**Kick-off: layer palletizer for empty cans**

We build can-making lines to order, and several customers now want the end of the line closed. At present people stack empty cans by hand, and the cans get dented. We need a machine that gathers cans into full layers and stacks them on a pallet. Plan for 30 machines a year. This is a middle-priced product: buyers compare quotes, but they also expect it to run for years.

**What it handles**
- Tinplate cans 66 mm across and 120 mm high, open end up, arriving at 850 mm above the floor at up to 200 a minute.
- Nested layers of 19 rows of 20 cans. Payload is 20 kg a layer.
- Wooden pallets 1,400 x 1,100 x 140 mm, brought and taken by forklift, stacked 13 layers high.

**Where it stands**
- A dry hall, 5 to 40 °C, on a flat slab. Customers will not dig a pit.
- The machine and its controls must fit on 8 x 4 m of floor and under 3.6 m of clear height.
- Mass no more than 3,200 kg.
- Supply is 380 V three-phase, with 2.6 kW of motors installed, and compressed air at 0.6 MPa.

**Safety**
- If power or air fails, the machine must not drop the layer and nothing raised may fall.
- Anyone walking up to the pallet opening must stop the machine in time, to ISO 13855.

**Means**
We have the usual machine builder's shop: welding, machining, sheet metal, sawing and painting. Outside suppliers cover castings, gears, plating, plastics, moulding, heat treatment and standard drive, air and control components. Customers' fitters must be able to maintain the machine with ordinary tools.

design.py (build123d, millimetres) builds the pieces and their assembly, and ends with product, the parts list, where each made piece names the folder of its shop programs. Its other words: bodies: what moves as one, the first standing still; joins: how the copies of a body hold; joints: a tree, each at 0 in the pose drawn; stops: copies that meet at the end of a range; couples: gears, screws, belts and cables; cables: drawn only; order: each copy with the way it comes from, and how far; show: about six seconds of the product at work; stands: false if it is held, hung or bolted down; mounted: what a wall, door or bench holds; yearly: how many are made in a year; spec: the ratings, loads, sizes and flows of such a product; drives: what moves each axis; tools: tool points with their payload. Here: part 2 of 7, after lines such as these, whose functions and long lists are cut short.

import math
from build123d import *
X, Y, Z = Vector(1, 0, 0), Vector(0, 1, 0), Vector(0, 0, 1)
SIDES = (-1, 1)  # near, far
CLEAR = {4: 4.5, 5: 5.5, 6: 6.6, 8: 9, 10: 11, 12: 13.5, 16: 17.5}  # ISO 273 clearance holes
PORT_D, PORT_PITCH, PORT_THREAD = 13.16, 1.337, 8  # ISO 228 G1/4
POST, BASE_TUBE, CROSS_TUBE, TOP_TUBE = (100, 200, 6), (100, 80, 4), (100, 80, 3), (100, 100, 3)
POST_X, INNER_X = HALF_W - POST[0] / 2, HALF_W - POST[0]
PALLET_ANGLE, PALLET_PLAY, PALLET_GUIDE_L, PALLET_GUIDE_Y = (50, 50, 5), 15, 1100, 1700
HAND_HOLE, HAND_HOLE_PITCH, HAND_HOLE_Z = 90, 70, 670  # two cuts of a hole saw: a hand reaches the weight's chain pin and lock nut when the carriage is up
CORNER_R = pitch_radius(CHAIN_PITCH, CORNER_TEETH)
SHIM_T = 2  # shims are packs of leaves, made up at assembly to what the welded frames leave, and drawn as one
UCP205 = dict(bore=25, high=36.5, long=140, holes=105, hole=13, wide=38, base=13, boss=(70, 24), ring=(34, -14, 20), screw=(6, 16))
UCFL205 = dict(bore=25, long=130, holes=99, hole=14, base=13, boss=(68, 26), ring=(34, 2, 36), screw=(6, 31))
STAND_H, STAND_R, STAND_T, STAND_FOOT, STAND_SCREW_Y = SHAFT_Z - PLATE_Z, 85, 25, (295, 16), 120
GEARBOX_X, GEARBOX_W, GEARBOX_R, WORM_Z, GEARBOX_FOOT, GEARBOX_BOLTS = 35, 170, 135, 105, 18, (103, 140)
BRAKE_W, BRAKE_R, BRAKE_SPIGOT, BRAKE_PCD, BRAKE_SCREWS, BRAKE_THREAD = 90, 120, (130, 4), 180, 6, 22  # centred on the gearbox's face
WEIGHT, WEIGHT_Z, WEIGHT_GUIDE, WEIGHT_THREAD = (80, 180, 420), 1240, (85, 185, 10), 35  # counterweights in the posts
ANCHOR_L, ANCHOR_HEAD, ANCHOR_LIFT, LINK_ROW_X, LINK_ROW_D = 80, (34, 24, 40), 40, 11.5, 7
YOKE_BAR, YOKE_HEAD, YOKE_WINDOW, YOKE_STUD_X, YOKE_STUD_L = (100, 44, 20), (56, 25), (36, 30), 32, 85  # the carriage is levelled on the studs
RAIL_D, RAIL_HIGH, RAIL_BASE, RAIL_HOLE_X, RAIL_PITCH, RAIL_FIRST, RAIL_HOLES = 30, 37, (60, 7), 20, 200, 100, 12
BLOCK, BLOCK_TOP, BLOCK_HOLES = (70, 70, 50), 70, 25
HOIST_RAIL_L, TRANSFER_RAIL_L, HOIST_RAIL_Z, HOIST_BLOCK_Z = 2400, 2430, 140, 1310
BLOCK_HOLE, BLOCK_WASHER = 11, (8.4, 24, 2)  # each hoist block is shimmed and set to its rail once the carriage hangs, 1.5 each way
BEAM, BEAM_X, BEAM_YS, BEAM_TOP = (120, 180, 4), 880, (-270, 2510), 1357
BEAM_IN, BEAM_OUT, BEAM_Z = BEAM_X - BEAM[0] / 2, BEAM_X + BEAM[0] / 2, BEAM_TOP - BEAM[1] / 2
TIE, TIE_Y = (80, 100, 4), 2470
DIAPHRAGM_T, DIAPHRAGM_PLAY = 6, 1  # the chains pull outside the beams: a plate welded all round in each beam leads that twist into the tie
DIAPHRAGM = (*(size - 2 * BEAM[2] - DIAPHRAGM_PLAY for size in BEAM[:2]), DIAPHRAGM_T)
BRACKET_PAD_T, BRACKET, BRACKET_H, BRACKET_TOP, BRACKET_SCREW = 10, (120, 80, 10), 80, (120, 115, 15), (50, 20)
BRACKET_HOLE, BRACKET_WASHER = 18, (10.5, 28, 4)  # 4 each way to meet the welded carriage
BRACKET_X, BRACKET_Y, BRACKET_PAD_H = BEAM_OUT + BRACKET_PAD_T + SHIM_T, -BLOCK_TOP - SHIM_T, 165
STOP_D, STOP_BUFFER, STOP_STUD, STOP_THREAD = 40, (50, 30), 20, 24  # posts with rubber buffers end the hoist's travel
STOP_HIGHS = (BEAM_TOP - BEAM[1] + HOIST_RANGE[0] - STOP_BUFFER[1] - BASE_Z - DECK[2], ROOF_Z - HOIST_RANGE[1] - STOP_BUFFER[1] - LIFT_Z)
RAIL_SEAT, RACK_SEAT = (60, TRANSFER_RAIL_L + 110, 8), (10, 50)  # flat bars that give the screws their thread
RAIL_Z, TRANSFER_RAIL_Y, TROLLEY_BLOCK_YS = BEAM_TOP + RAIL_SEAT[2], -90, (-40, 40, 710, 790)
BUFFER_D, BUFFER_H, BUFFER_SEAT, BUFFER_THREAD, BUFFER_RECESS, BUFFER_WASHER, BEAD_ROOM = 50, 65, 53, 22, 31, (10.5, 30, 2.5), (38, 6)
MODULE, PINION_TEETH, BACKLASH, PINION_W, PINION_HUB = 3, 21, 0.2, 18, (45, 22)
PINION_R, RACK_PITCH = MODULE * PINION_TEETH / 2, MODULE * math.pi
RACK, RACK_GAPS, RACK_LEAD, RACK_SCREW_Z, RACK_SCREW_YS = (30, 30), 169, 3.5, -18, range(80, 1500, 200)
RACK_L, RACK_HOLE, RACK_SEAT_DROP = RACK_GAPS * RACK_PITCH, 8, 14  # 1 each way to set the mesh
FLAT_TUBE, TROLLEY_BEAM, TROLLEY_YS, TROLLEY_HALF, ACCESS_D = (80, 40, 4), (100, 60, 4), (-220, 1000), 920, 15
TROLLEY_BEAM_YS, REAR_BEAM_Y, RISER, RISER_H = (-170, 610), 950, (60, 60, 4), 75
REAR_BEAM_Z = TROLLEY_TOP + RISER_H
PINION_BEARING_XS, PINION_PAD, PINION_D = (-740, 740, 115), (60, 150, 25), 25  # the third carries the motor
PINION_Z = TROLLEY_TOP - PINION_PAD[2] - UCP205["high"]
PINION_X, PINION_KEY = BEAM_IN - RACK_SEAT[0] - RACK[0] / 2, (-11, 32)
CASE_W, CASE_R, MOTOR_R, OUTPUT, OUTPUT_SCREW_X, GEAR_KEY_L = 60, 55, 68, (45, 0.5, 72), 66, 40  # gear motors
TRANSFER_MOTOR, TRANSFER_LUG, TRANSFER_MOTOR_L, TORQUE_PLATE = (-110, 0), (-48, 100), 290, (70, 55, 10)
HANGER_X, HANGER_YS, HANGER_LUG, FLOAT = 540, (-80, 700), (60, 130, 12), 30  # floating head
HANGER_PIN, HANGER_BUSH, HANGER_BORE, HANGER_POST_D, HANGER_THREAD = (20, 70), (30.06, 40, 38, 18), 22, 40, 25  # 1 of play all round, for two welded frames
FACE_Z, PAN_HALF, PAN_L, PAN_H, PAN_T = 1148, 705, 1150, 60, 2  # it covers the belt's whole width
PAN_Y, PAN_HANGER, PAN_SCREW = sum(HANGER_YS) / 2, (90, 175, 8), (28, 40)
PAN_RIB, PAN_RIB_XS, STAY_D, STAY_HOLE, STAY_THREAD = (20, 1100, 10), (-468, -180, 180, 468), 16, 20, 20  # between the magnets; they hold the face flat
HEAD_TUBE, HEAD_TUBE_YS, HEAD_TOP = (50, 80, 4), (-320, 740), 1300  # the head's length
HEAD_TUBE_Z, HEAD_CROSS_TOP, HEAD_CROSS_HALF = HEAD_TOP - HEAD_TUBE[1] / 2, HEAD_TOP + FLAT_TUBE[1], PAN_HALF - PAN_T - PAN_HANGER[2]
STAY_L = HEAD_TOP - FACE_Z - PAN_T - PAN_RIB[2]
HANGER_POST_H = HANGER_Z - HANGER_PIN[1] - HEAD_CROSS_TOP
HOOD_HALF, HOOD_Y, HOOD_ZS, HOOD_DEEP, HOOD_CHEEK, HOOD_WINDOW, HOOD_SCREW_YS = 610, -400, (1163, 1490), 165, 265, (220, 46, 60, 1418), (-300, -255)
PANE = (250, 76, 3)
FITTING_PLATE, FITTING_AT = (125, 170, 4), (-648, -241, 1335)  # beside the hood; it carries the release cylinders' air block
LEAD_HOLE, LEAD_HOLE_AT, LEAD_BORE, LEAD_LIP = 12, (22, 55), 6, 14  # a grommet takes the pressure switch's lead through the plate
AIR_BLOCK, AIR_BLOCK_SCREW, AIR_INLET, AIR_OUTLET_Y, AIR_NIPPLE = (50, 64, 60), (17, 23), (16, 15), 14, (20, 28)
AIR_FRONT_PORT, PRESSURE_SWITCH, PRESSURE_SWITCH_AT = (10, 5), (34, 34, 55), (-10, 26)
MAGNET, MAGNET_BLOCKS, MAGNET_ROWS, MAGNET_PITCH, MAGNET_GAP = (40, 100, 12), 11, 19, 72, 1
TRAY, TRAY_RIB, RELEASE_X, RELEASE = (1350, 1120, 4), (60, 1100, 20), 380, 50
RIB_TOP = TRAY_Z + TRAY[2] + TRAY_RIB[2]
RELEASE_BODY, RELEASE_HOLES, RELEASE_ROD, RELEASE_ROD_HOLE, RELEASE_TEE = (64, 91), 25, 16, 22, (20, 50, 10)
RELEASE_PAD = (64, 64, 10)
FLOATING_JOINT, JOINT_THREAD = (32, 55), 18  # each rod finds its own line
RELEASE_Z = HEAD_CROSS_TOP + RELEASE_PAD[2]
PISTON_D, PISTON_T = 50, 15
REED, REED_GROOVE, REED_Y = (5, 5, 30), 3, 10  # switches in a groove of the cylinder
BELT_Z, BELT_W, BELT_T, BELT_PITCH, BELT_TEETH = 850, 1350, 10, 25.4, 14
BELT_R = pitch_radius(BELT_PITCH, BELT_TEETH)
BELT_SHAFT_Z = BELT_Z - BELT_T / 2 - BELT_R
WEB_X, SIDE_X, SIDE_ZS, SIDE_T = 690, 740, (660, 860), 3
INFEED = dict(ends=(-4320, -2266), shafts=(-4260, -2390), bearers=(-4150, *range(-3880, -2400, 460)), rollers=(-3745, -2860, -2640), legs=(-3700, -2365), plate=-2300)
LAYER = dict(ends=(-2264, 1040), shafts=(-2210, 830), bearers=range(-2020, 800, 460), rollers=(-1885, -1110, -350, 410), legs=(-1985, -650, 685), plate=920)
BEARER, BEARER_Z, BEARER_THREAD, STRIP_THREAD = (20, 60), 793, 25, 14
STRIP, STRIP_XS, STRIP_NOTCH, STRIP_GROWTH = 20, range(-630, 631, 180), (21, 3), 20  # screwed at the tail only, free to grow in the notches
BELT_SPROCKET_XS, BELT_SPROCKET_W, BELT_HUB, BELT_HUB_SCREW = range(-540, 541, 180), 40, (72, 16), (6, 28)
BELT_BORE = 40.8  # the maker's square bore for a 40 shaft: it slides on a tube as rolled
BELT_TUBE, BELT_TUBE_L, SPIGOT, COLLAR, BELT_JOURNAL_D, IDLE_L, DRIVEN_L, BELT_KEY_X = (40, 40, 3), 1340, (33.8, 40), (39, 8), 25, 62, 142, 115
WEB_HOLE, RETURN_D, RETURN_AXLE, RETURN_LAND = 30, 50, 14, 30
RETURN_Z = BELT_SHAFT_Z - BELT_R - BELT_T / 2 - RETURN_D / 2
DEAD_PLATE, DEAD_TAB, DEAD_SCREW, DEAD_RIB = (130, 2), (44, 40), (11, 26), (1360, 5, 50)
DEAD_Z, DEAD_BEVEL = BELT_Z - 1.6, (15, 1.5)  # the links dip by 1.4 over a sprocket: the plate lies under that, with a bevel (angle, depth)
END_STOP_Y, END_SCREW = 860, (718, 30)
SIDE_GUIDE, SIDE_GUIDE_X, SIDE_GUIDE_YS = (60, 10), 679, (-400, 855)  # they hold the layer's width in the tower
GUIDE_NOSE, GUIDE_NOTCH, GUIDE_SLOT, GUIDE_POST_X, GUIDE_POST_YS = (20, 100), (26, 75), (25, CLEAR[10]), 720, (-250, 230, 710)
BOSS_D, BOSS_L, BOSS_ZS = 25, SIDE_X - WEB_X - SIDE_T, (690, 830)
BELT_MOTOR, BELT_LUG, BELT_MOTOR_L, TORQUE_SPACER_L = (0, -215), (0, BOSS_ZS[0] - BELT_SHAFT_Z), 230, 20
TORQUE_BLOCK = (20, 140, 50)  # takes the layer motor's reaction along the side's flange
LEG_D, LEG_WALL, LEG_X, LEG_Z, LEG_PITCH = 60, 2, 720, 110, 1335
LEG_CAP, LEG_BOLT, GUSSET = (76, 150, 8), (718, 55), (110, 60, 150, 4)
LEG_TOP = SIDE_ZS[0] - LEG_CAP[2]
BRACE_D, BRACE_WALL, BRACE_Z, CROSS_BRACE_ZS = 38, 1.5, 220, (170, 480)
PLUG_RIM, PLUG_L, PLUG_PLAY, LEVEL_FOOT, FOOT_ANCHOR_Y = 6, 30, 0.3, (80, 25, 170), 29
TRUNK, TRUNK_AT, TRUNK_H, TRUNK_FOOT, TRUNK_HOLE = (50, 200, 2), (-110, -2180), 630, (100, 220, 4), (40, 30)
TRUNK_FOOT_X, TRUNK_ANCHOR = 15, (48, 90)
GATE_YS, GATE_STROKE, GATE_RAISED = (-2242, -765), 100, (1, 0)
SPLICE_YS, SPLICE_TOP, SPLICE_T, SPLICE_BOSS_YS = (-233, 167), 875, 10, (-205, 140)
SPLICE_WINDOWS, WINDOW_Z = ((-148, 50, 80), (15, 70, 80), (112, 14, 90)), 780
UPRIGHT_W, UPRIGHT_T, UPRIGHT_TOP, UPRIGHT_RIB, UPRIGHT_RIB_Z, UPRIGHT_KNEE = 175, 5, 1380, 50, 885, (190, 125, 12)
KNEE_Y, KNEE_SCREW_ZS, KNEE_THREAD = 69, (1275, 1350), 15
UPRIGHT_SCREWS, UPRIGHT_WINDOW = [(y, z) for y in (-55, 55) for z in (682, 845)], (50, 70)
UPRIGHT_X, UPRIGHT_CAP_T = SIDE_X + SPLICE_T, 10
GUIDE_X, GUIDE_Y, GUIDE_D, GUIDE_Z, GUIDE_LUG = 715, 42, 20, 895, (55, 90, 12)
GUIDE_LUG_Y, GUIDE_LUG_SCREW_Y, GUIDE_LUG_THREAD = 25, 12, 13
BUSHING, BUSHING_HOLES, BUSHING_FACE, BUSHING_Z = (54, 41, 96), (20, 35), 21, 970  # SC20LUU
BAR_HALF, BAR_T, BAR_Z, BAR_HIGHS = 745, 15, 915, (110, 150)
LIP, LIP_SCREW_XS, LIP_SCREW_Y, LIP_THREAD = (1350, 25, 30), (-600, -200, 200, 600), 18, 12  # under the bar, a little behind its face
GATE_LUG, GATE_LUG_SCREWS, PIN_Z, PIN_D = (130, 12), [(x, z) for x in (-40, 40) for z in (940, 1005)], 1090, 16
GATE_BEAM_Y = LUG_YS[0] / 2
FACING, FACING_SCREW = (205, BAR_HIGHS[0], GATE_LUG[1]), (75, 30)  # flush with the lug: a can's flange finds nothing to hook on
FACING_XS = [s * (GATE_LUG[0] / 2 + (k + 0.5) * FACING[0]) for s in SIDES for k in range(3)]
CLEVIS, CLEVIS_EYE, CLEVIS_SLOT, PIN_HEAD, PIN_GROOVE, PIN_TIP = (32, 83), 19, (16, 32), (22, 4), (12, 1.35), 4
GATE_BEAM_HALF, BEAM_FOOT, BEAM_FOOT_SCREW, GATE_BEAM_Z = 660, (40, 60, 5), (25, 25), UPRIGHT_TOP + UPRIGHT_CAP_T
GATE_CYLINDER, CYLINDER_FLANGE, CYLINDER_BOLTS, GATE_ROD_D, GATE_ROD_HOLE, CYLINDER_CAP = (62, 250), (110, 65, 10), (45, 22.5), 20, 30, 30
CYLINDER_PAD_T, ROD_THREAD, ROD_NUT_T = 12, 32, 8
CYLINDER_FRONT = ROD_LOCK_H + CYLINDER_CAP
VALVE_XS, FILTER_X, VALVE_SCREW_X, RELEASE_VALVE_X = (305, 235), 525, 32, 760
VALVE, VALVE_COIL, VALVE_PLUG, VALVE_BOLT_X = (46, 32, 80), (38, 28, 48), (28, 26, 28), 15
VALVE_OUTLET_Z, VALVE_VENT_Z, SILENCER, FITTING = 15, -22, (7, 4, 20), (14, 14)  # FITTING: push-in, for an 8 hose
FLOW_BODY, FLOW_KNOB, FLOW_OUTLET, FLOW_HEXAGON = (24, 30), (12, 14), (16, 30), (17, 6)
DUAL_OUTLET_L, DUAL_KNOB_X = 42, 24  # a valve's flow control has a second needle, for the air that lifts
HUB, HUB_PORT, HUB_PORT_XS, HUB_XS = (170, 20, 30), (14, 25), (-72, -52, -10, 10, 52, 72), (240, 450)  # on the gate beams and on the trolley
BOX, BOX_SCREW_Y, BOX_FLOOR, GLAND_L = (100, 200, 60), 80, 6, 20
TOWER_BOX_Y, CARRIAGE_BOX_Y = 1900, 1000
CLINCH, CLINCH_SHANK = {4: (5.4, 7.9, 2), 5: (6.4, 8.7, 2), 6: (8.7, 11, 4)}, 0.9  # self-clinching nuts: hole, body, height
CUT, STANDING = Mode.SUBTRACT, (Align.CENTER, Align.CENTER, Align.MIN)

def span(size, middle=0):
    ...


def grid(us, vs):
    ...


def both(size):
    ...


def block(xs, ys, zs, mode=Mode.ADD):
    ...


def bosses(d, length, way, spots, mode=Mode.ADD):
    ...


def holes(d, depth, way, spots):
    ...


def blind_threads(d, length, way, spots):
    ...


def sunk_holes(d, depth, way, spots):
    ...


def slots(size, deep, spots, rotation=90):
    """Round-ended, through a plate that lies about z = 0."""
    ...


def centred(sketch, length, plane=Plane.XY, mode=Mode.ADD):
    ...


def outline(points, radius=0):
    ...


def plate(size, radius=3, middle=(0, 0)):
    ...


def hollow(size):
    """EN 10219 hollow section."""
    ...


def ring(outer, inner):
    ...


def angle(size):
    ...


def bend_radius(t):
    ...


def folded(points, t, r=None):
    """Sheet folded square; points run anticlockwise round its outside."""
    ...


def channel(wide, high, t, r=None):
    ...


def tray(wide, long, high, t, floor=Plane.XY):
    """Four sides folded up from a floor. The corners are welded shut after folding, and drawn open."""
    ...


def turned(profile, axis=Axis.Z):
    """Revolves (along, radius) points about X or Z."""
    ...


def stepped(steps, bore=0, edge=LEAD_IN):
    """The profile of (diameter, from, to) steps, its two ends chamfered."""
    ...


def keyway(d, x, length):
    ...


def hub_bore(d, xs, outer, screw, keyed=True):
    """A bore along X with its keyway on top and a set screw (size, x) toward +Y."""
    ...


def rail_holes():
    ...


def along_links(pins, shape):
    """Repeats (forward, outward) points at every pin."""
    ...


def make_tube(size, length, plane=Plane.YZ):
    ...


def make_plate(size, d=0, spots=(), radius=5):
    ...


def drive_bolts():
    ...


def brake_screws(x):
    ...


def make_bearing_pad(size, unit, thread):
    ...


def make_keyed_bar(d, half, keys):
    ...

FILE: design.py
def make_pillow_block(unit):
    (across, thick), high, wide = unit["boss"], unit["high"], unit["wide"]
    with BuildPart() as part:
        extrude(Pos(0, 0, -high) * plate((wide, unit["long"]), wide / 3), unit["base"])
        centred(outline([(-across / 2, -high), (across / 2, -high), (across / 2 - 2, 0), (2 - across / 2, 0)]), thick, Plane.YZ)
        bosses(across, thick, X, [(-thick / 2, 0, 0)])
        bosses(6, 10, Z, [(0, 0, across / 2 - 2)])  # grease nipple
        holes(unit["ring"][0] + 0.06, thick, X, [(-thick / 2, 0, 0)])
        holes(unit["hole"], unit["base"], Z, [(0, y, -high) for y in both(unit["holes"] / 2)])
    return part.part


def make_hub(bore, size, screw, keyed=True):
    """The turning part of a bearing unit, gear motor or brake."""
    across, start, end = size
    with BuildPart() as part:
        bosses(across, end - start, X, [(start, 0, 0)])
        hub_bore(bore, (start, end), across, screw, keyed)
    return part.part


def make_insert(unit):
    return make_hub(unit["bore"], unit["ring"], unit["screw"], keyed=False)


HOIST_OUTPUT, HOIST_OUTPUT_SCREW = (60, -GEARBOX_W / 2, GEARBOX_W / 2 + 18), (8, GEARBOX_W / 2 + 10)
BRAKE_HUB, BRAKE_HUB_SCREW = (60, -BRAKE_W / 2 - 18, BRAKE_W / 2), (8, -BRAKE_W / 2 - 10)
MOTOR_FACE_Y, HOIST_MOTOR_R = 160, 88


def make_hoist_gearbox():
    with BuildPart() as part:
        bosses(2 * GEARBOX_R, GEARBOX_W, X, [(-GEARBOX_W / 2, 0, 0)])
        fillet(part.edges().filter_by(GeomType.CIRCLE), 25)
        block(span(GEARBOX_W - 20), span(200), (-STAND_H, 0))
        extrude(Pos(0, 0, -STAND_H) * plate([2 * b + 36 for b in GEARBOX_BOLTS], 12), GEARBOX_FOOT)
        bosses(150, MOTOR_FACE_Y + 125, Y, [(0, -125, WORM_Z)])  # worm housing
        bosses(110, 12, -Y, [(0, -125, WORM_Z)])
        holes(CLEAR[12], GEARBOX_FOOT, Z, [(x, y, -STAND_H) for x, y in drive_bolts()])
        holes(*BRAKE_SPIGOT, X, [(-GEARBOX_W / 2, 0, 0)])
        holes(10, BRAKE_THREAD, X, brake_screws(-GEARBOX_W / 2))
        holes(HOIST_OUTPUT[0] + 0.06, GEARBOX_W, X, [(-GEARBOX_W / 2, 0, 0)])
        centred(Pos(0, WORM_Z + 90) * ring(44, 24), 10, Plane.YZ)  # lifting eye
    return part.part


def motor(r, length, at, way, box):
    """A finned motor with its fan cowl; box points to its terminal box."""
    seat = Plane(at, box, way)
    with BuildSketch() as fins:
        Circle(r - 9)
        with PolarLocations(r - 7, 18):
            Rectangle(14, 4)
    extrude(seat * fins.sketch, 0.6 * length)
    bosses(2 * r + 1, 14, way, [at])
    bosses(2 * r + 1, 0.4 * length, way, [Vector(at) + way * 0.6 * length])
    extrude(seat.offset(25) * plate((50, 70), 6, (r + 10, 0)), 80)


def make_hoist_motor():
    with BuildPart() as part:
        motor(HOIST_MOTOR_R, 380, (0, MOTOR_FACE_Y, WORM_Z), Y, X)
        bosses(58, 40, Y, [(0, MOTOR_FACE_Y + 380, WORM_Z)])  # encoder
    return part.part


def make_safety_brake():
    with BuildPart() as part:
        bosses(2 * BRAKE_R, BRAKE_W, X, [(-BRAKE_W / 2, 0, 0)])
        chamfer(part.edges().filter_by(GeomType.CIRCLE), 8)
        bosses(BRAKE_SPIGOT[0] - 0.06, BRAKE_SPIGOT[1] - 0.5, X, [(BRAKE_W / 2, 0, 0)])
        block(span(50), (BRAKE_R - 15, BRAKE_R + 8), span(50))  # terminal box
        holes(CLEAR[10], BRAKE_W, X, brake_screws(-BRAKE_W / 2))
        holes(BRAKE_HUB[0] + 0.06, BRAKE_W + BRAKE_SPIGOT[1], X, [(-BRAKE_W / 2, 0, 0)])
    return part.part


def make_counterweight():
    with BuildPart() as part:
        Box(*WEIGHT, align=STANDING)
        blind_threads(16, WEIGHT_THREAD, Z, [(0, 0, 0)])
        blind_threads(16, WEIGHT_THREAD, -Z, [(0, 0, WEIGHT[2])])
    return part.part


def make_weight_guide():
    wide, long, thick = WEIGHT_GUIDE
    with BuildPart() as part:
        with BuildSketch():
            RectangleRounded(wide, long, 8)
            with GridLocations(2 * RAIL_HOLE_X, long, 2, 2):
                SlotOverall(16, 6, mode=CUT)  # clears the tips of the rail screws
            with GridLocations(wide, 0, 2, 1):
                SlotOverall(HAND_HOLE + 10, 8, rotation=90, mode=CUT)  # clears the hand hole and the guard screws
            Circle(CLEAR[16] / 2, mode=CUT)
        extrude(amount=thick)
    return part.part


def make_chain_anchor():
    wide, deep, high = ANCHOR_HEAD
    with BuildPart() as part:
        Box(*ANCHOR_HEAD, align=STANDING)
        fillet(part.edges().filter_by(Axis.X).group_by(Axis.Z)[-1], deep / 3)
        bosses(8, wide + 6, X, [(-wide / 2 - 3, 0, high - deep / 2)])  # connecting pin
        bosses(16, ANCHOR_L, -Z, [(0, 0, 0)])
    return part.part


YOKE_STUDS = [(x, 0, -YOKE_HEAD[1] - YOKE_BAR[2]) for x in both(YOKE_STUD_X)]


def make_chain_yoke():
    """Its origin is the middle of the connecting pin, which is drawn with the chain between the cheeks."""
    (long, deep, thick), (wide, drop) = YOKE_BAR, YOKE_HEAD
    with BuildPart() as part:
        extrude(Pos(0, 0, -drop) * plate((long, deep), 12), -thick)
        block(span(wide), span(deep), (-drop, 0))
        bosses(deep, wide, X, [(-wide / 2, 0, 0)])
        bosses(13, wide + 8, X, [(-wide / 2 - 4, 0, 0)])  # the pin's head and clip
        centred(plate(YOKE_WINDOW), 2 * (drop + thick), mode=CUT)
        bosses(12, YOKE_STUD_L, -Z, YOKE_STUDS)
    return part.part


# Carriage
def make_carriage_beam(side):
    """Its origin lies in the plane of the front posts' faces."""
    wide, _, wall = BEAM
    with BuildPart() as part:
        extrude(Plane.XZ.offset(-BEAM_YS[0]) * hollow(BEAM), BEAM_YS[1] - BEAM_YS[0], dir=Y)
        if side > 0:
            holes(4, wall, -X, [(wide / 2, CARRIAGE_BOX_Y + y, 0) for y in both(BOX_SCREW_Y)])
    return part.part


def make_rail_seat():
    with BuildPart() as part:
        Box(*RAIL_SEAT, align=STANDING)
        holes(6, RAIL_SEAT[2], Z, [(x, y - TRANSFER_RAIL_L / 2, 0) for x, y in rail_holes()])
    return part.part


def make_rack_seat():
    thick, high = RACK_SEAT
    with BuildPart() as part:
        block(span(thick), (0, round(RACK_L)), span(high, -RACK_SEAT_DROP))
        holes(6, thick, X, [(-thick / 2, y, 0) for y in RACK_SCREW_YS])
    return part.part


def make_carriage_tie():
    return make_tube(TIE, 2 * BEAM_IN)


def make_beam_diaphragm():
    return make_plate(DIAPHRAGM, radius=BEAM[2] + DIAPHRAGM_PLAY)


def make_bracket_pad():
    with BuildPart() as part:
        centred(plate((BRACKET[1], BRACKET_PAD_H), 6, (-BRACKET[1] / 2, (BRACKET_H - BRACKET_PAD_H) / 2)), BRACKET_PAD_T, Plane.YZ)
        holes(10, BRACKET_PAD_T, X, [(-BRACKET_PAD_T / 2, -BRACKET_SCREW[0], z) for z in both(BRACKET_SCREW[1])])
    return part.part


def make_bracket_shim():
    return make_plate((BRACKET_H, BRACKET[1], SHIM_T), CLEAR[10], [(x, BRACKET_SCREW[0] - BRACKET[1] / 2) for x in both(BRACKET_SCREW[1])])


def make_bracket():
    with BuildPart() as part:
        centred(angle(BRACKET), BRACKET_H)
        holes(BRACKET_HOLE, BRACKET[2], X, [(0, BRACKET_SCREW[0], z) for z in both(BRACKET_SCREW[1])])
        holes(BLOCK_HOLE, BRACKET[2], Y, [(POST_X - BRACKET_X + x, 0, z) for x, z in grid(both(BLOCK_HOLES), both(BLOCK_HOLES))])
    return part.part


def make_block_shim():
    return make_plate((*BLOCK[:2], SHIM_T), CLEAR[8], grid(both(BLOCK_HOLES), both(BLOCK_HOLES)))


def make_bracket_top():
    wide, long, thick = BRACKET_TOP
    x, y = POST_X - BRACKET_X, 2 * CORNER_R - POST[1] / 2 + BRACKET_Y
    with BuildPart() as part:
        centred(plate(BRACKET_TOP, 6, (wide / 2, long / 2)), thick)
        centred(plate(YOKE_WINDOW, 3, (x, y)), thick, mode=CUT)  # for the chain's spare links
        holes(CLEAR[12], thick, Z, [(x + k, y, -thick / 2) for k in both(YOKE_STUD_X)])
    return part.part


def make_tapped_post(d, high, thread, deep):
    with BuildPart() as part:
        turned(stepped([(d, 0, high)]))
        blind_threads(thread, deep, -Z, [(0, 0, high)])
    return part.part


def make_stop_post(end):
    return make_tapped_post(STOP_D, STOP_HIGHS[end], 10, STOP_THREAD)


def make_hoist_buffer():
    across, high = STOP_BUFFER
    with BuildPart() as part:
        turned(stepped([(10, -STOP_STUD, 0), (across, 0, high)]))
    return part.part


def make_buffer_post():
    return make_tapped_post(BOSS_D, BUFFER_SEAT, 10, BUFFER_THREAD)


def make_buffer():
    with BuildPart() as part:
        turned(stepped([(BUFFER_D, 0, BUFFER_H)], BOSS_D))
        holes(*BEAD_ROOM, Z, [(0, 0, 0)])  # clears the post's weld
        holes(BUFFER_RECESS, BUFFER_H, Z, [(0, 0, BUFFER_SEAT)])
    return part.part


def make_rack():
    slope, mouth = math.tan(math.radians(20)), RACK_PITCH / 4
    top, root = mouth + MODULE * slope, mouth - 1.25 * MODULE * slope
    gap = ((-top, MODULE), (-root, -1.25 * MODULE), (root, -1.25 * MODULE), (top, MODULE))
    length, bottom = RACK_L, MODULE - RACK[1]
    teeth = [((k + 0.5) * RACK_PITCH + y, z) for k in range(RACK_GAPS) for y, z in gap]
    with BuildPart() as part:
        centred(outline([(0, bottom), (length, bottom), (length, MODULE), *reversed(teeth), (0, MODULE)]), RACK[0], Plane.YZ)
        holes(RACK_HOLE, RACK[0], X, [(-RACK[0] / 2, y, RACK_SCREW_Z) for y in RACK_SCREW_YS])
    return part.part


# Trolley
def make_trolley_side():
    wall, high = FLAT_TUBE[2], FLAT_TUBE[1]
    screws = [(x, y0 + y) for y0 in TROLLEY_BLOCK_YS for x, y in grid(both(BLOCK_HOLES), both(BLOCK_HOLES))]
    with BuildPart() as part:
        extrude(Plane.XZ.offset(-TROLLEY_YS[0]) * hollow(FLAT_TUBE), TROLLEY_YS[1] - TROLLEY_YS[0], dir=Y)
        holes(CLEAR[8], wall, Z, [(x, y, -high / 2) for x, y in screws])
        holes(ACCESS_D, 2 * wall, -Z, [(x, y, high / 2) for x, y in screws])
    return part.part


def make_trolley_beam():
    return make_tube(TROLLEY_BEAM, 2 * TROLLEY_HALF)


def make_rear_beam():
    with BuildPart() as part:
        centred(hollow(BASE_TUBE), 2 * TROLLEY_HALF, Plane.YZ)
        holes(4, BASE_TUBE[2], Y, [(x, -BASE_TUBE[0] / 2, 0) for x in span(2 * VALVE_SCREW_X, HUB_XS[1])])
        holes(4, BASE_TUBE[2], Y, [(RELEASE_VALVE_X, -BASE_TUBE[0] / 2, z) for z in both(VALVE_BOLT_X)])
    return part.part


def make_riser():
    return make_tube(RISER, RISER_H, Plane.XY)


def make_pinion_pad():
    return make_bearing_pad(PINION_PAD, UCP205, 10)


def make_torque_plate():
    wide, high, thick = TORQUE_PLATE
    with BuildPart() as part:
        extrude(Plane.YZ * plate(TORQUE_PLATE, 5, (TRANSFER_LUG[0] + wide / 2 - 20, REAR_BEAM_Z - PINION_Z - high / 2)), -thick)
        holes(10, thick, -X, [(0, *TRANSFER_LUG)])
    return part.part


def make_hanger_lug():
    wide, long, thick = HANGER_LUG
    with BuildPart() as part:
        extrude(plate(HANGER_LUG, 8, (0, (wide - long) / 2)), thick)
        holes(int(HANGER_BUSH[0]), thick, Z, [(0, 0, 0)])
    return part.part


BUSH_STEPS = [(HANGER_BUSH[0], -HANGER_BUSH[1], -HANGER_BUSH[3]), (HANGER_BUSH[2], -HANGER_BUSH[3], 0)]


def make_hanger_bush():
    with BuildPart() as part:
        turned(stepped(BUSH_STEPS, HANGER_BORE, 0.5))
    return part.part


def make_hanger_pin():
    """ISO 7379 shoulder screw."""
    d, shoulder = HANGER_PIN
    with BuildPart() as part:
        turned(stepped([(16, -shoulder - 22, -shoulder), (d - 0.06, -shoulder, 0), (30, 0, 14)]))
        socket(10, 14, 8)
    return part.part


PINION_KEYWAYS = [(CASE_W / 2, GEAR_KEY_L), *[(x, PINION_KEY[1]) for x in both(PINION_X + PINION_KEY[0])]]
PINION_SCREW = (6, -(PINION_W + PINION_HUB[1]) / 2)
PINION_STEPS = [(PINION_HUB[0], -PINION_W / 2 - PINION_HUB[1], -PINION_W / 2), (2 * (PINION_R + MODULE), *span(PINION_W))]


def make_pinion_shaft():
    return make_keyed_bar(PINION_D, PINION_X + PINION_W / 2, PINION_KEYWAYS)


def make_pinion():
    pressure = math.radians(20)
    base, root, tip = PINION_R * math.cos(pressure), PINION_R - 1.25 * MODULE, PINION_R + MODULE + 0.5

    def flank(r):
        roll = math.acos(min(base / r, 1))
        half = (RACK_PITCH / 2 + BACKLASH) / (2 * PINION_R) + math.tan(roll) - roll - math.tan(pressure) + pressure
        return r * math.cos(half), r * math.sin(half)

    points = [flank(base + (tip - base) * k / 5) for k in range(6)]
    with BuildSketch() as gap:
        with BuildLine():
            Spline(*points)
            Polyline(points[0], flank(root), (root, 0))
            Line(points[-1], (points[-1][0], 0))
            mirror(about=Plane.XZ)
        make_face()
    with BuildPart() as part:
        turned(stepped(PINION_STEPS, edge=0.5), Axis.X)
        with BuildSketch(Plane.YZ):
            with PolarLocations(0, PINION_TEETH, 90):
                add(gap.sketch)
        extrude(amount=PINION_W / 2, both=True, mode=CUT)
        hub_bore(PINION_D, (PINION_STEPS[0][1], PINION_W / 2), PINION_HUB[0], PINION_SCREW)
    return part.part


def make_gear_motor(motor_at, lug_at, length, box):
    """Shaft-mounted, with parallel shafts; a screw through its lug takes the torque."""
    line = Vector(motor_at)
    across = Z.cross(line.normalized())
    with BuildPart() as part:
        with BuildSketch(Plane.YZ):
            Circle(CASE_R)
            with Locations(motor_at):
                Circle(MOTOR_R)
            Polygon(-across * CASE_R, line - across * MOTOR_R, line + across * MOTOR_R, across * CASE_R, align=None)
            SlotArc(Edge.make_line((0, 0), lug_at), 30)
        extrude(amount=CASE_W)
        motor(MOTOR_R - 2, length, (0, *motor_at), -X, box)
        holes(OUTPUT[0] + 0.06, CASE_W, X, [(0, 0, 0)])
        holes(CLEAR[10], CASE_W, X, [(0, *lug_at)])
    return part.part


def make_gear_output():
    return make_hub(PINION_D, OUTPUT, (6, OUTPUT_SCREW_X))


# Head
def make_head_side():
    with BuildPart() as part:
        extrude(Plane.XZ.offset(-HEAD_TUBE_YS[0]) * hollow(HEAD_TUBE), HEAD_TUBE_YS[1] - HEAD_TUBE_YS[0], dir=Y)
        holes(CLEAR[6], HEAD_TUBE[2], X, [(-HEAD_TUBE[0] / 2, y, 0) for y in HOOD_SCREW_YS])
    return part.part


def make_head_cross():
    high = FLAT_TUBE[1]
    with BuildPart() as part:
        centred(hollow(FLAT_TUBE), 2 * HEAD_CROSS_HALF, Plane.YZ)
        holes(RELEASE_ROD_HOLE, high, -Z, [(x, 0, high / 2) for x in both(RELEASE_X)])
        holes(ACCESS_D, FLAT_TUBE[2], -Z, [(x, 0, high / 2) for x in PAN_RIB_XS])
        holes(CLEAR[8], FLAT_TUBE[2], Z, [(x, 0, -high / 2) for x in PAN_RIB_XS])
    return part.part


def make_release_pad():
    with BuildPart() as part:
        add(make_plate(RELEASE_PAD, RELEASE_ROD_HOLE, [(0, 0)]))
        holes(6, RELEASE_PAD[2], Z, [(k, k, 0) for k in both(RELEASE_HOLES)])
    return part.part


def make_pan_hanger():
    """Its origin is level with the top of the cross tube."""
    _, high, thick = PAN_HANGER
    with BuildPart() as part:
        extrude(Plane.YZ * plate(PAN_HANGER, 5, (0, 5 - high / 2)), thick)
        holes(8, thick, X, [(0, y, FACE_Z + PAN_SCREW[1] - HEAD_CROSS_TOP) for y in both(PAN_SCREW[0])])
    return part.part


PAN_SCREW_YS = [y + k for y, k in grid(HANGER_YS, both(PAN_SCREW[0]))]


def make_hanger_post():
    return make_tapped_post(HANGER_POST_D, HANGER_POST_H, 16, HANGER_THREAD)


def make_face_pan():
    with BuildPart() as part:
        tray(2 * PAN_HALF, PAN_L, PAN_H, PAN_T)
        holes(CLEAR[8], 2 * PAN_HALF, X, [(-PAN_HALF, y - PAN_Y, PAN_SCREW[1]) for y in PAN_SCREW_YS])
    return part.part


def make_bar(size):
    with BuildPart() as part:
        Box(*size, align=STANDING)
    return part.part


def make_pan_stay():
    return make_tapped_post(STAY_D, STAY_L, 8, STAY_THREAD)


def make_hood():
    """Its origin is the middle of its upper front edge."""
    high, relief = HOOD_ZS[1] - HOOD_ZS[0], 2 * PAN_T + 0.5
    wide, tall, x, z = HOOD_WINDOW
    with BuildPart() as part:
        centred(folded([(HOOD_DEEP, 0), (0, 0), (0, -high)], PAN_T), 2 * (HOOD_HALF - relief), Plane.YZ)
        extrude(Plane.XY.offset(-HOOD_CHEEK) * channel(2 * HOOD_HALF, HOOD_DEEP, PAN_T), HOOD_CHEEK - relief, dir=Z)
        block(span(wide, x), (0, PAN_T), span(tall, z - HOOD_ZS[1]), CUT)
        holes(CLEAR[6], 2 * HOOD_HALF, X, [(-HOOD_HALF, y - HOOD_Y, HEAD_TUBE_Z - HOOD_ZS[1]) for y in HOOD_SCREW_YS])
    return part.part


def make_hood_pane():
    with BuildPart() as part:
        extrude(Plane.XZ * plate(PANE, 5), -PANE[2])
    return part.part


def diagonal(x, y):
    return [(-x, -y), (x, y)]


def screw_wells(spots, deep):
    holes(CLEAR[4], BOX_FLOOR, Z, [(x, y, 0) for x, y in spots])
    holes(8, deep, Z, [(x, y, BOX_FLOOR) for x, y in spots])


def make_fitting_plate():
    """Its origin is behind the middle of the air block."""
    wide, high, thick = FITTING_PLATE
    with BuildPart() as part:
        extrude(plate(FITTING_PLATE, 5, (-HOOD_HALF - FITTING_AT[0] - wide / 2, (high - AIR_BLOCK[1]) / 2 - 1)), thick)
        holes(AIR_INLET[0], thick, Z, [(0, AIR_INLET[1], 0)])
        holes(4, thick, Z, [(x, y, 0) for x, y in diagonal(*AIR_BLOCK_SCREW)])
        holes(LEAD_HOLE, thick, Z, [(*LEAD_HOLE_AT, 0)])
    return part.part


AIR_PORTS = [  # on the side and the front for the flow controls, their outlets down, and on top for the pressure switch
    Plane((-AIR_BLOCK[0] / 2 - AIR_NIPPLE[1], AIR_OUTLET_Y, AIR_BLOCK[2] / 2), -Y, -X), Plane((*AIR_FRONT_PORT, AIR_BLOCK[2]), -Y, Z),
    Plane((PRESSURE_SWITCH_AT[0], AIR_BLOCK[1] / 2, PRESSURE_SWITCH_AT[1]), X, Y)]


def make_air_block():
    deep = AIR_BLOCK[2]
    with BuildPart() as part:
        extrude(plate(AIR_BLOCK, 2), deep)
        bosses(FITTING[0], FITTING_PLATE[2] + FITTING[1], -Z, [(0, AIR_INLET[1], 0)])
        bosses(*AIR_NIPPLE, X, [AIR_PORTS[0].origin])
        for port in AIR_PORTS:
            holes(PORT_D, PORT_THREAD + 3, -port.z_dir, [port.origin])
        screw_wells(diagonal(*AIR_BLOCK_SCREW), deep)
    return part.part


def port_nipple():
    flats, high = FLOW_HEXAGON
    bosses(PORT_D, PORT_THREAD, -Z, [(0, 0, 0)])
    hexagon(flats, 0, high)


FLOW_OUTLET_Z = FLOW_HEXAGON[1] + FLOW_BODY[1] / 2


def make_flow_control():
    """An elbow that swivels on its nipple, with the needle's knob on top."""
    neck, top = FLOW_HEXAGON[1], FLOW_HEXAGON[1] + FLOW_BODY[1]
    with BuildPart() as part:
        port_nipple()
        turned(stepped([(FLOW_BODY[0], neck, top), (FLOW_KNOB[0], top, top + FLOW_KNOB[1])]))
        bosses(*FLOW_OUTLET, X, [(0, 0, FLOW_OUTLET_Z)])
    return part.part


def make_dual_flow_control():
    """The needle on top meters the air out; the one on the longer outlet meters it in."""
    across = FLOW_OUTLET[0]
    with BuildPart() as part:
        add(make_flow_control())
        bosses(across, DUAL_OUTLET_L, X, [(0, 0, FLOW_OUTLET_Z)])
        bosses(FLOW_KNOB[0], across / 2 + FLOW_KNOB[1], Z, [(DUAL_KNOB_X, 0, FLOW_OUTLET_Z)])
    return part.part


def make_pressure_switch():
    with BuildPart() as part:
        extrude(Pos(0, 0, FLOW_HEXAGON[1]) * plate(PRESSURE_SWITCH, 4), PRESSURE_SWITCH[2])
        chamfer(part.faces().sort_by(Axis.Z)[-1].edges(), 2)
        port_nipple()
    return part.part


def make_magnet_tray():
    return make_plate(TRAY, STAY_HOLE, [(x, y - PAN_Y) for x, y in grid(PAN_RIB_XS, HANGER_YS)], 10)


def make_tray_rib():
    with BuildPart() as part:
        Box(*TRAY_RIB, align=STANDING)
        holes(12, TRAY_RIB[2], Z, [(0, y - PAN_Y, 0) for y in HANGER_YS])
    return part.part


def make_magnet_row():
    wide, long, thick = MAGNET
    with BuildPart() as part:
        Box(wide, long * MAGNET_BLOCKS, thick, align=STANDING)
        with GridLocations(0, long, 1, MAGNET_BLOCKS - 1):
            Box(wide, 1.5, 1.5, rotation=(45, 0, 0), mode=CUT)  # joints of the blocks
    return part.part


def reed_groove(across, zs):
    block((-across / 2, REED_GROOVE - across / 2), span(REED[1], REED_Y), zs, CUT)


def make_reed_switch():
    """Its origin is the middle of its back."""
    with BuildPart() as part:
        block((-REED[0], 0), span(REED[1]), span(REED[2]))
        chamfer(part.faces().sort_by(Axis.X)[0].edges(), 0.5)
    return part.part


def make_release_cylinder():
    across, high = RELEASE_BODY
    with BuildPart() as part:
        extrude(plate((across, across), 5), high)
        bosses(12, RELEASE_TEE[1] - across / 2, Y, [(0, across / 2, RELEASE_TEE[2])])  # G1/8 port with a push-in tee
        bosses(14, 2 * RELEASE_TEE[0], X, [(-RELEASE_TEE[0], *RELEASE_TEE[1:])])
        holes(PISTON_D + 0.06, RELEASE + PISTON_T, Z, [(0, 0, PISTON_T)])
        holes(RELEASE_ROD + 0.06, PISTON_T, Z, [(0, 0, 0)])
        holes(CLEAR[6], high, Z, [(x, y, 0) for x, y in grid(both(RELEASE_HOLES), both(RELEASE_HOLES))])
        reed_groove(across, (0, high))
    return part.part


RELEASE_SHOULDER = RIB_TOP + FLOATING_JOINT[1] - RELEASE_Z


def make_release_rod():
    with BuildPart() as part:
        turned(stepped([(12, RELEASE_SHOULDER - JOINT_THREAD, RELEASE_SHOULDER), (RELEASE_ROD, RELEASE_SHOULDER, PISTON_T), (PISTON_D, PISTON_T, 2 * PISTON_T)], edge=0.5))
    return part.part


def make_floating_joint():
    across, long = FLOATING_JOINT
    with BuildPart() as part:
        turned(stepped([(12, -JOINT_THREAD, 0), (across, 0, long - 15), (18, long - 15, long)]))
        hexagon(19, long - 15, 12)
        holes(12, JOINT_THREAD + 3, -Z, [(0, 0, long)])
    return part.part


# Belt tables
def gate_y(gate, y):
    return GATE_YS[gate] + (-y if gate else y)


def boss_spots(table):
    start, end = table["ends"]
    return [(y, z) for gate in (0, 1) for y, z in grid([gate_y(gate, v) for v in SPLICE_BOSS_YS], BOSS_ZS) if start < y < end]


def middle_of(table):
    return sum(table["shafts"]) / 2

def make_table_side(table, side):
    """Its origin is on the inside of the web, level with the belt shafts and midway between them."""
    (start, end), y0 = table["ends"], middle_of(table)
    low, top, flange = SIDE_ZS[0] - BELT_SHAFT_Z, SIDE_ZS[1] - BELT_SHAFT_Z, SIDE_X - WEB_X
    web = [(CLEAR[10], [(y, BEARER_Z) for y in table["bearers"]]), (CLEAR[8], [(y, RETURN_Z) for y in table["rollers"]]),
           (WEB_HOLE, [(y, BELT_SHAFT_Z) for y in table["shafts"]]), (CLEAR[12], grid(table["shafts"], span(UCFL205["holes"], BELT_SHAFT_Z))),
           (CLINCH[6][0], [(y, DEAD_Z - DEAD_SCREW[1]) for y in span(2 * DEAD_SCREW[0], table["plate"])])]
    with BuildPart() as part:
        extrude(Plane.XZ.offset(y0 - start) * folded([(flange, top), (0, top), (0, low), (flange, low)], SIDE_T), end - start, dir=Y)
        for d, spots in web:
            holes(d, SIDE_T, X, [(0, y - y0, z - BELT_SHAFT_Z) for y, z in spots])
        holes(CLEAR[8], SIDE_T, Z, [(LEG_BOLT[0] - WEB_X, y + k - y0, low) for y, k in grid(table["legs"], both(LEG_BOLT[1]))])
        if table is LAYER:
            holes(CLEAR[8], SIDE_T, -Z, [(END_SCREW[0] - WEB_X, END_STOP_Y + END_SCREW[1] - y0, top)])
        if side < 0:
            mirror(about=Plane.YZ, mode=Mode.REPLACE)
    return part.part


def make_boss(length=BOSS_L, bore=10):
    with BuildPart() as part:
        turned(stepped([(BOSS_D, 0, length)], bore, 0.5))
    return part.part


def make_torque_spacer():
    return make_boss(TORQUE_SPACER_L, CLEAR[10])


def make_torque_block():
    with BuildPart() as part:
        Box(*TORQUE_BLOCK, align=STANDING)
        holes(10, TORQUE_BLOCK[0], X, [(-TORQUE_BLOCK[0] / 2, 0, BOSS_ZS[0] - SIDE_ZS[0] - SIDE_T)])
    return part.part


def make_side_guide():
    """Its origin is on the face that the cans run along."""
    (wide, thick), (start, end), (finger, notch) = SIDE_GUIDE, SIDE_GUIDE_YS, GUIDE_NOTCH
    with BuildPart() as part:
        centred(outline([(GUIDE_NOSE[0], start), (wide, start), (wide, end - notch), (finger, end - notch), (finger, end), (0, end), (0, start + GUIDE_NOSE[1])], 4), thick)
        slots(GUIDE_SLOT, thick, [(GUIDE_POST_X - SIDE_GUIDE_X, y) for y in GUIDE_POST_YS], 0)
    return part.part


def make_bearer(tail):
    top, (wide, deep) = BEARER[1] / 2, STRIP_NOTCH
    with BuildPart() as part:
        Box(2 * WEB_X, *BEARER)
        for s in SIDES:
            blind_threads(10, BEARER_THREAD, X * -s, [(s * WEB_X, 0, 0)])
        with Locations(*[(x, 0, top - deep) for x in STRIP_XS]):
            Box(wide, BEARER[0], deep, align=STANDING, mode=CUT)
        if tail:
            blind_threads(6, STRIP_THREAD, -Z, [(x, 0, top - deep) for x in STRIP_XS])
    return part.part


def make_wear_strip(table):
    """Its origin is at its screw."""
    start, end = (y - table["bearers"][0] for y in table["shafts"])
    with BuildPart() as part:
        block(span(STRIP), (start, end - STRIP_GROWTH), (-STRIP, 0))
        sunk_holes(6, STRIP, -Z, [(0, 0, 0)])
    return part.part


def make_belt_tube():
    return make_tube(BELT_TUBE, BELT_TUBE_L)


def journal_steps(length):
    return [(SPIGOT[0], -SPIGOT[1], 0), (COLLAR[0], 0, COLLAR[1]), (BELT_JOURNAL_D, COLLAR[1], length)]


def make_idle_journal():
    with BuildPart() as part:
        turned(stepped(journal_steps(IDLE_L)), Axis.X)
    return part.part


def make_drive_journal():
    with BuildPart() as part:
        turned(stepped(journal_steps(DRIVEN_L)), Axis.X)
        keyway(BELT_JOURNAL_D, BELT_KEY_X, GEAR_KEY_L)
    return part.part


def make_belt_sprocket():
    with BuildPart() as part:
        with BuildSketch(Plane.YZ.offset(-BELT_SPROCKET_W / 2)):
            Circle(BELT_R + 0.6)
            with PolarLocations(BELT_R, BELT_TEETH, 90):
                Circle(5.9, mode=CUT)
        extrude(amount=BELT_SPROCKET_W)
        bosses(*BELT_HUB, X, [(BELT_SPROCKET_W / 2, 0, 0)])
        block(both(BELT_SPROCKET_W + BELT_HUB[1]), span(BELT_BORE), span(BELT_BORE), CUT)
        holes(BELT_HUB_SCREW[0], BELT_HUB[0] / 2, Y, [(BELT_HUB_SCREW[1], 0, 0)])
    return part.part


def belt_pins(table):
    """The belt is longer than its taut path. The rest hangs between the return rollers, and its weight is the take-up."""
    tail, head = table["shafts"]
    centres, rollers, steps = head - tail, table["rollers"], 40
    links = math.ceil(centres / BELT_PITCH)
    loops = [(a - tail + RETURN_LAND, b - a - 2 * RETURN_LAND) for a, b in zip(rollers, rollers[1:])]
    droop = math.sqrt(8 * (links * BELT_PITCH - centres) / sum(long**3 for _, long in loops)) / math.pi
    hanging = [(start + long * k / steps, -BELT_R - droop * (long * math.sin(math.pi * k / steps))**2) for start, long in loops for k in range(steps + 1)]
    lower, upper = Wire.make_polygon([(0, -BELT_R), *hanging, (centres, -BELT_R)], close=False), Edge.make_line((centres, BELT_R), (0, BELT_R))
    wrap = [Vector(0, BELT_R).rotate(Axis.Z, k * 360 / BELT_TEETH) for k in range(BELT_TEETH // 2)]
    return [*wrap, *[lower @ (k / links) for k in range(links)], *[X * centres - pin for pin in wrap], *[upper @ (k / links) for k in range(links)]]


def make_belt(table):
    pins = belt_pins(table)
    half = BELT_T / 2
    top = along_links(pins, [(-2.5, half), (0, half - 0.5), (2.5, half)])
    knuckles = along_links(pins, [(-5.5, 1), (-3, -half), (3, -half), (5.5, 1)])
    with BuildPart() as part:
        centred(Face(top, [knuckles]), BELT_W, Plane.YZ)
    return part.part


def make_flange_bearing():
    unit = UCFL205
    (across, high), ear = unit["boss"], (unit["long"] - unit["holes"]) / 2
    with BuildPart() as part:
        with BuildSketch(Plane.YZ):
            Polygon((0, -unit["holes"] / 2 - 2 * ear), (across / 2 + 4, 0), (0, unit["holes"] / 2 + 2 * ear), (-across / 2 - 4, 0), align=None)
            Circle(unit["long"] / 2, mode=Mode.INTERSECT)
            with GridLocations(0, unit["holes"], 1, 2):
                Circle(ear - 0.5)
        extrude(amount=unit["base"])
        bosses(across, high, X, [(0, 0, 0)])
        holes(unit["ring"][0] + 0.06, high, X, [(0, 0, 0)])
        holes(unit["hole"], unit["base"], X, [(0, 0, z) for z in span(unit["holes"])])
    return part.part


def make_return_axle():
    with BuildPart() as part:
        bosses(RETURN_AXLE, 2 * WEB_X, X, [(-WEB_X, 0, 0)])
        for s in SIDES:
            holes(8, 20, X * -s, [(s * WEB_X, 0, 0)])
    return part.part


def make_return_roller():
    with BuildPart() as part:
        centred(ring(RETURN_D, RETURN_AXLE + 0.06), BELT_W + 6, Plane.YZ)
    return part.part


def make_dead_blank():
    (long, t), (tab, deep) = DEAD_PLATE, DEAD_TAB
    with BuildPart() as part:
        block(span(2 * WEB_X - 4 * t - 1), span(long), (-t, 0))
        centred(channel(2 * WEB_X, deep, t), tab, Plane((0, 0, 0), X, Y))
        holes(CLEAR[6], 2 * WEB_X, X, [(-WEB_X, y, -DEAD_SCREW[1]) for y in both(DEAD_SCREW[0])])
    return part.part


DEAD_EDGE = Vector(0, -DEAD_PLATE[0] / 2, -DEAD_BEVEL[1])


def make_dead_plate():
    with BuildPart() as part:
        add(make_dead_blank())
        split(bisect_by=Plane(DEAD_EDGE, z_dir=Z.rotate(Axis.X, DEAD_BEVEL[0])), keep=Keep.BOTTOM)
    return part.part


def make_end_stop():
    with BuildPart() as part:
        centred(angle(PALLET_ANGLE), 2 * SIDE_X, Plane.YZ)
        holes(CLEAR[8], PALLET_ANGLE[2], Z, [(x, END_SCREW[1], 0) for x in both(END_SCREW[0])])
    return part.part


def make_leg():
    with BuildPart() as part:
        extrude(ring(LEG_D, LEG_D - 2 * LEG_WALL), LEG_TOP - LEG_Z)
    return part.part


def brace_length(pitch):
    """To the tips of the coped ends."""
    return pitch - math.sqrt(LEG_D**2 - BRACE_D**2) - 1


def make_brace(pitch):
    with BuildPart() as part:
        centred(ring(BRACE_D, BRACE_D - 2 * BRACE_WALL), brace_length(pitch), Plane.YZ)
        holes(LEG_D, BRACE_D, Z, [(x, 0, -BRACE_D / 2) for x in span(pitch)])
    return part.part


def make_leg_cap():
    with BuildPart() as part:
        centred(plate(LEG_CAP, 8), LEG_CAP[2])
        holes(CLEAR[8], LEG_CAP[2], Z, [(LEG_BOLT[0] - LEG_X, y, -LEG_CAP[2] / 2) for y in both(LEG_BOLT[1])])
    return part.part


def make_leg_gusset():
    top, bottom, high, thick = GUSSET
    with BuildPart() as part:
        extrude(Plane.YZ * outline([(-top / 2, 0), (-top / 2, -high / 2), (-bottom / 2, -high), (bottom / 2, -high), (top / 2, -high / 2), (top / 2, 0)], 3), thick)
    return part.part


PLUG_STEPS = [(LEG_D, -PLUG_RIM, 0), (LEG_D - 2 * LEG_WALL - PLUG_PLAY, 0, PLUG_L - PLUG_RIM)]


def make_leg_plug():
    with BuildPart() as part:
        turned(stepped(PLUG_STEPS, 20))
    return part.part


def make_levelling_foot():
    d, high, stem = LEVEL_FOOT
    with BuildPart() as part:
        turned([(0, 0), (0, d / 2), (10, d / 2), (high, 16), (high, 10), (stem - 1, 10), (stem, 9), (stem, 0)])
        hexagon(24, high, 12)
        holes(CLEAR[8], high, Z, [(0, FOOT_ANCHOR_Y, 0)])  # M8 floor anchor
        holes(17, high, Z, [(0, FOOT_ANCHOR_Y, 10)])
    return part.part


def make_cable_trunk():
    with BuildPart() as part:
        extrude(hollow(TRUNK), TRUNK_H)
        holes(TRUNK_HOLE[0], TRUNK[2], -X, [(TRUNK[0] / 2, y, TRUNK_HOLE[1]) for y in both(TRUNK[1] / 4)])
    return part.part


def make_trunk_foot():
    with BuildPart() as part:
        extrude(plate(TRUNK_FOOT, 5, (TRUNK_FOOT_X, 0)), TRUNK_FOOT[2])
        holes(CLEAR[8], TRUNK_FOOT[2], Z, [(TRUNK_ANCHOR[0], y, 0) for y in both(TRUNK_ANCHOR[1])])  # M8 floor anchors
    return part.part


# Gates; heights are those of the lowered bar
def make_splice_plate():
    torque = (INFEED["shafts"][1] - GATE_YS[0], BOSS_ZS[0])
    with BuildPart() as part:
        with BuildSketch(Plane.YZ.offset(-SPLICE_T / 2)):
            with Locations((sum(SPLICE_YS) / 2, (SIDE_ZS[0] + SPLICE_TOP) / 2 - WINDOW_Z)):
                RectangleRounded(SPLICE_YS[1] - SPLICE_YS[0], SPLICE_TOP - SIDE_ZS[0], 10)
            for y, wide, high in SPLICE_WINDOWS:
                with Locations((y, 0)):
                    RectangleRounded(wide, high, 6, mode=CUT)
        extrude(amount=SPLICE_T)
        holes(CLEAR[10], SPLICE_T, X, [(-SPLICE_T / 2, y, z - WINDOW_Z) for y, z in grid(SPLICE_BOSS_YS, BOSS_ZS)])
        holes(10, SPLICE_T, X, [(-SPLICE_T / 2, y, z - WINDOW_Z) for y, z in [*UPRIGHT_SCREWS, torque]])
    return part.part


KNEE_SCREWS = grid(both(KNEE_Y), KNEE_SCREW_ZS)
GUIDE_LUG_SCREWS = grid(both(GUIDE_LUG_SCREW_Y), [GUIDE_Z - GUIDE_LUG[2] / 2])


def make_upright():
    """Its origin is the middle of its top outer edge."""
    t, half = UPRIGHT_T, UPRIGHT_W / 2
    rib_z, foot_z = UPRIGHT_RIB_Z - UPRIGHT_TOP, SIDE_ZS[0] - UPRIGHT_TOP
    with BuildPart() as part:
        extrude(folded([(-UPRIGHT_RIB, -half), (0, -half), (0, half), (-UPRIGHT_RIB, half)], t), rib_z, dir=Z)
        block((-t, 0), span(UPRIGHT_W - 2 * (t + bend_radius(t)) - 1), (foot_z, rib_z))
        centred(plate(UPRIGHT_WINDOW, 6, (0, WINDOW_Z - UPRIGHT_TOP)), 2 * t, Plane.YZ, CUT)
        for d, spots in ((10, UPRIGHT_SCREWS), (8, KNEE_SCREWS), (6, GUIDE_LUG_SCREWS)):
            holes(CLEAR[d], t, -X, [(0, y, z - UPRIGHT_TOP) for y, z in spots])
    return part.part


def make_upright_knee():
    reach, drop, thick = UPRIGHT_KNEE
    with BuildPart() as part:
        centred(outline([(-UPRIGHT_T, 0), (-reach, 0), (-reach, -12), (-UPRIGHT_RIB, -drop), (-UPRIGHT_T, -drop)]), thick, Plane.XZ)
        blind_threads(8, KNEE_THREAD, -X, [(-UPRIGHT_T, 0, z - UPRIGHT_TOP) for z in KNEE_SCREW_ZS])
    return part.part


def make_upright_cap():
    x0 = UPRIGHT_X + UPRIGHT_T
    with BuildPart() as part:
        centred(plate((UPRIGHT_KNEE[0], UPRIGHT_W), 5, (-UPRIGHT_KNEE[0] / 2, 0)), UPRIGHT_CAP_T)
        holes(8, UPRIGHT_CAP_T, Z, [(GATE_BEAM_HALF + BEAM_FOOT_SCREW[0] - x0, GATE_BEAM_Y + y, -UPRIGHT_CAP_T / 2) for y in both(BEAM_FOOT_SCREW[1])])
        holes(CLEAR[8], UPRIGHT_CAP_T, Z, [(GUIDE_X - x0, GUIDE_Y, -UPRIGHT_CAP_T / 2)])
    return part.part


def make_guide_lug():
    wide, _, thick = GUIDE_LUG
    reach = UPRIGHT_X - GUIDE_X
    with BuildPart() as part:
        centred(plate(GUIDE_LUG, 3, (reach - wide / 2, GUIDE_LUG_Y - GUIDE_Y)), thick)
        holes(CLEAR[8], thick, Z, [(0, 0, -thick / 2)])
        blind_threads(6, GUIDE_LUG_THREAD, -X, [(reach, y - GUIDE_Y, 0) for y in both(GUIDE_LUG_SCREW_Y)])
    return part.part


def make_guide_rod():
    with BuildPart() as part:
        turned(stepped([(GUIDE_D, 0, UPRIGHT_TOP - GUIDE_Z)]))
        holes(8, 20, Z, [(0, 0, 0)])
        holes(8, 20, -Z, [(0, 0, UPRIGHT_TOP - GUIDE_Z)])
    return part.part


def make_ball_bushing():
    wide, deep, high = BUSHING
    with BuildPart() as part:
        block(span(wide), (-BUSHING_FACE, deep - BUSHING_FACE), span(high))
        chamfer(part.edges().filter_by(Axis.Z).group_by(Axis.Y)[-1], 8)
        holes(GUIDE_D + 0.06, high, Z, [(0, 0, -high / 2)])
        holes(6, 12, Y, [(x, -BUSHING_FACE, z) for x, z in grid(*map(both, BUSHING_HOLES))])
    return part.part


def bushing_screws():
    return [(x0 + x, BUSHING_Z + z) for x0 in both(GUIDE_X) for x, z in grid(*map(both, BUSHING_HOLES))]


def facing_screws():
    return [(x0 + x, BAR_Z + FACING[1] / 2 + z) for x0 in FACING_XS for x, z in grid(*map(both, FACING_SCREW))]


def bar_back(gate):
    """The face away from the bushings, and the way into it."""
    return (0, Y) if gate else (BAR_T, -Y)


def make_gate_bar(gate):
    back, way = bar_back(gate)
    with BuildPart() as part:
        block(both(BAR_HALF), (0, BAR_T), (0, BAR_HIGHS[gate]))
        sunk_holes(6, BAR_T, way, [(x, back, z - BAR_Z) for x, z in bushing_screws()])
        holes(8, BAR_T, Y, [(x, 0, z - BAR_Z) for x, z in GATE_LUG_SCREWS])
        blind_threads(5, LIP_THREAD, Z, [(x, BAR_T / 2, 0) for x in LIP_SCREW_XS])
        if gate == 0:
            holes(6, BAR_T, Y, [(x, 0, z - BAR_Z) for x, z in facing_screws()])
    return part.part


def make_gate_facing():
    wide, high, thick = FACING
    with BuildPart() as part:
        block(span(wide - 1), (0, thick), span(high))
        sunk_holes(6, thick, Y, [(x, 0, z) for x, z in grid(*map(both, FACING_SCREW))])
    return part.part


def make_gate_lip():
    """Its origin is underneath, in the line of its screws."""
    long, thick, high = LIP
    with BuildPart() as part:
        block(span(long), (-LIP_SCREW_Y, thick - LIP_SCREW_Y), (0, high))
        sunk_holes(5, high, Z, [(x, 0, 0) for x in LIP_SCREW_XS])
    return part.part


def make_gate_lug():
    (wide, thick), low = GATE_LUG, BAR_Z - PIN_Z
    half = [(wide / 2, low), (wide / 2, -45), (22, 22)]
    with BuildPart() as part:
        centred(outline([*half, *[(-x, z) for x, z in reversed(half)]], 8), thick, Plane.XZ)
        holes(PIN_D, thick, Y, [(0, -thick / 2, 0)])
        sunk_holes(8, thick, Y, [(x, -thick / 2, z - PIN_Z) for x, z in GATE_LUG_SCREWS])
    return part.part


def make_clevis():
    """ISO 8140 rod clevis."""
    (across, long), (slot, deep) = CLEVIS, CLEVIS_SLOT
    with BuildPart() as part:
        block(span(across), span(across), (-CLEVIS_EYE, deep + 10))
        chamfer(part.edges().filter_by(Axis.Y).group_by(Axis.Z)[0], 8)
        bosses(26, long - CLEVIS_EYE, Z, [(0, 0, 0)])
        block(span(across), span(slot), (-CLEVIS_EYE, deep), CUT)
        holes(16, long - CLEVIS_EYE - deep, Z, [(0, 0, deep)])
        holes(PIN_D, across, Y, [(0, -across / 2, 0)])
    return part.part


PIN_STEPS = [(PIN_HEAD[0], -PIN_HEAD[1], 0), (PIN_D - 0.05, 0, CLEVIS[0] + PIN_GROOVE[1] + PIN_TIP + 0.2)]
PIN_GROOVE_Z = CLEVIS[0] + 0.2


def make_clevis_pin():
    with BuildPart() as part:
        turned(stepped(PIN_STEPS))
        extrude(Plane.XY.offset(PIN_GROOVE_Z) * ring(PIN_HEAD[0], PIN_GROOVE[0]), PIN_GROOVE[1], mode=CUT)
    return part.part


def make_clip(groove, across, thick):
    with BuildPart() as part:
        extrude(ring(across, groove), thick)
        block((0, across), span(0.87 * groove), (0, thick), CUT)
    return part.part


def make_gate_beam():
    deep, high, wall = TROLLEY_BEAM
    with BuildPart() as part:
        centred(hollow(TROLLEY_BEAM), 2 * GATE_BEAM_HALF, Plane.YZ)
        holes(GATE_ROD_HOLE, high, -Z, [(0, GATE_BEAM_Y, high / 2)])
        holes(4, wall, Y, [(x + k, -deep / 2, 0) for x, k in grid(VALVE_XS, both(VALVE_BOLT_X))])
        for s, xs in zip(SIDES, ([FILTER_X], [HUB_XS[0], FILTER_X])):
            holes(4, wall, Y * -s, [(x + k, s * deep / 2, 0) for x, k in grid(xs, both(VALVE_SCREW_X))])
    return part.part


def make_cylinder_pad():
    with BuildPart() as part:
        add(make_plate((*CYLINDER_FLANGE[:2], CYLINDER_PAD_T), GATE_ROD_HOLE, [(0, 0)]))
        holes(8, CYLINDER_PAD_T, Z, [(x, y, 0) for x, y in grid(*map(both, CYLINDER_BOLTS))])
    return part.part


def make_beam_foot():
    with BuildPart() as part:
        centred(angle(BEAM_FOOT), TROLLEY_BEAM[0], Plane.XZ)
        holes(CLEAR[8], BEAM_FOOT[2], Z, [(BEAM_FOOT_SCREW[0], y, 0) for y in both(BEAM_FOOT_SCREW[1])])
    return part.part


CYLINDER_PORT_ZS = (CYLINDER_FRONT - 10, GATE_CYLINDER[1] - CYLINDER_CAP / 2)
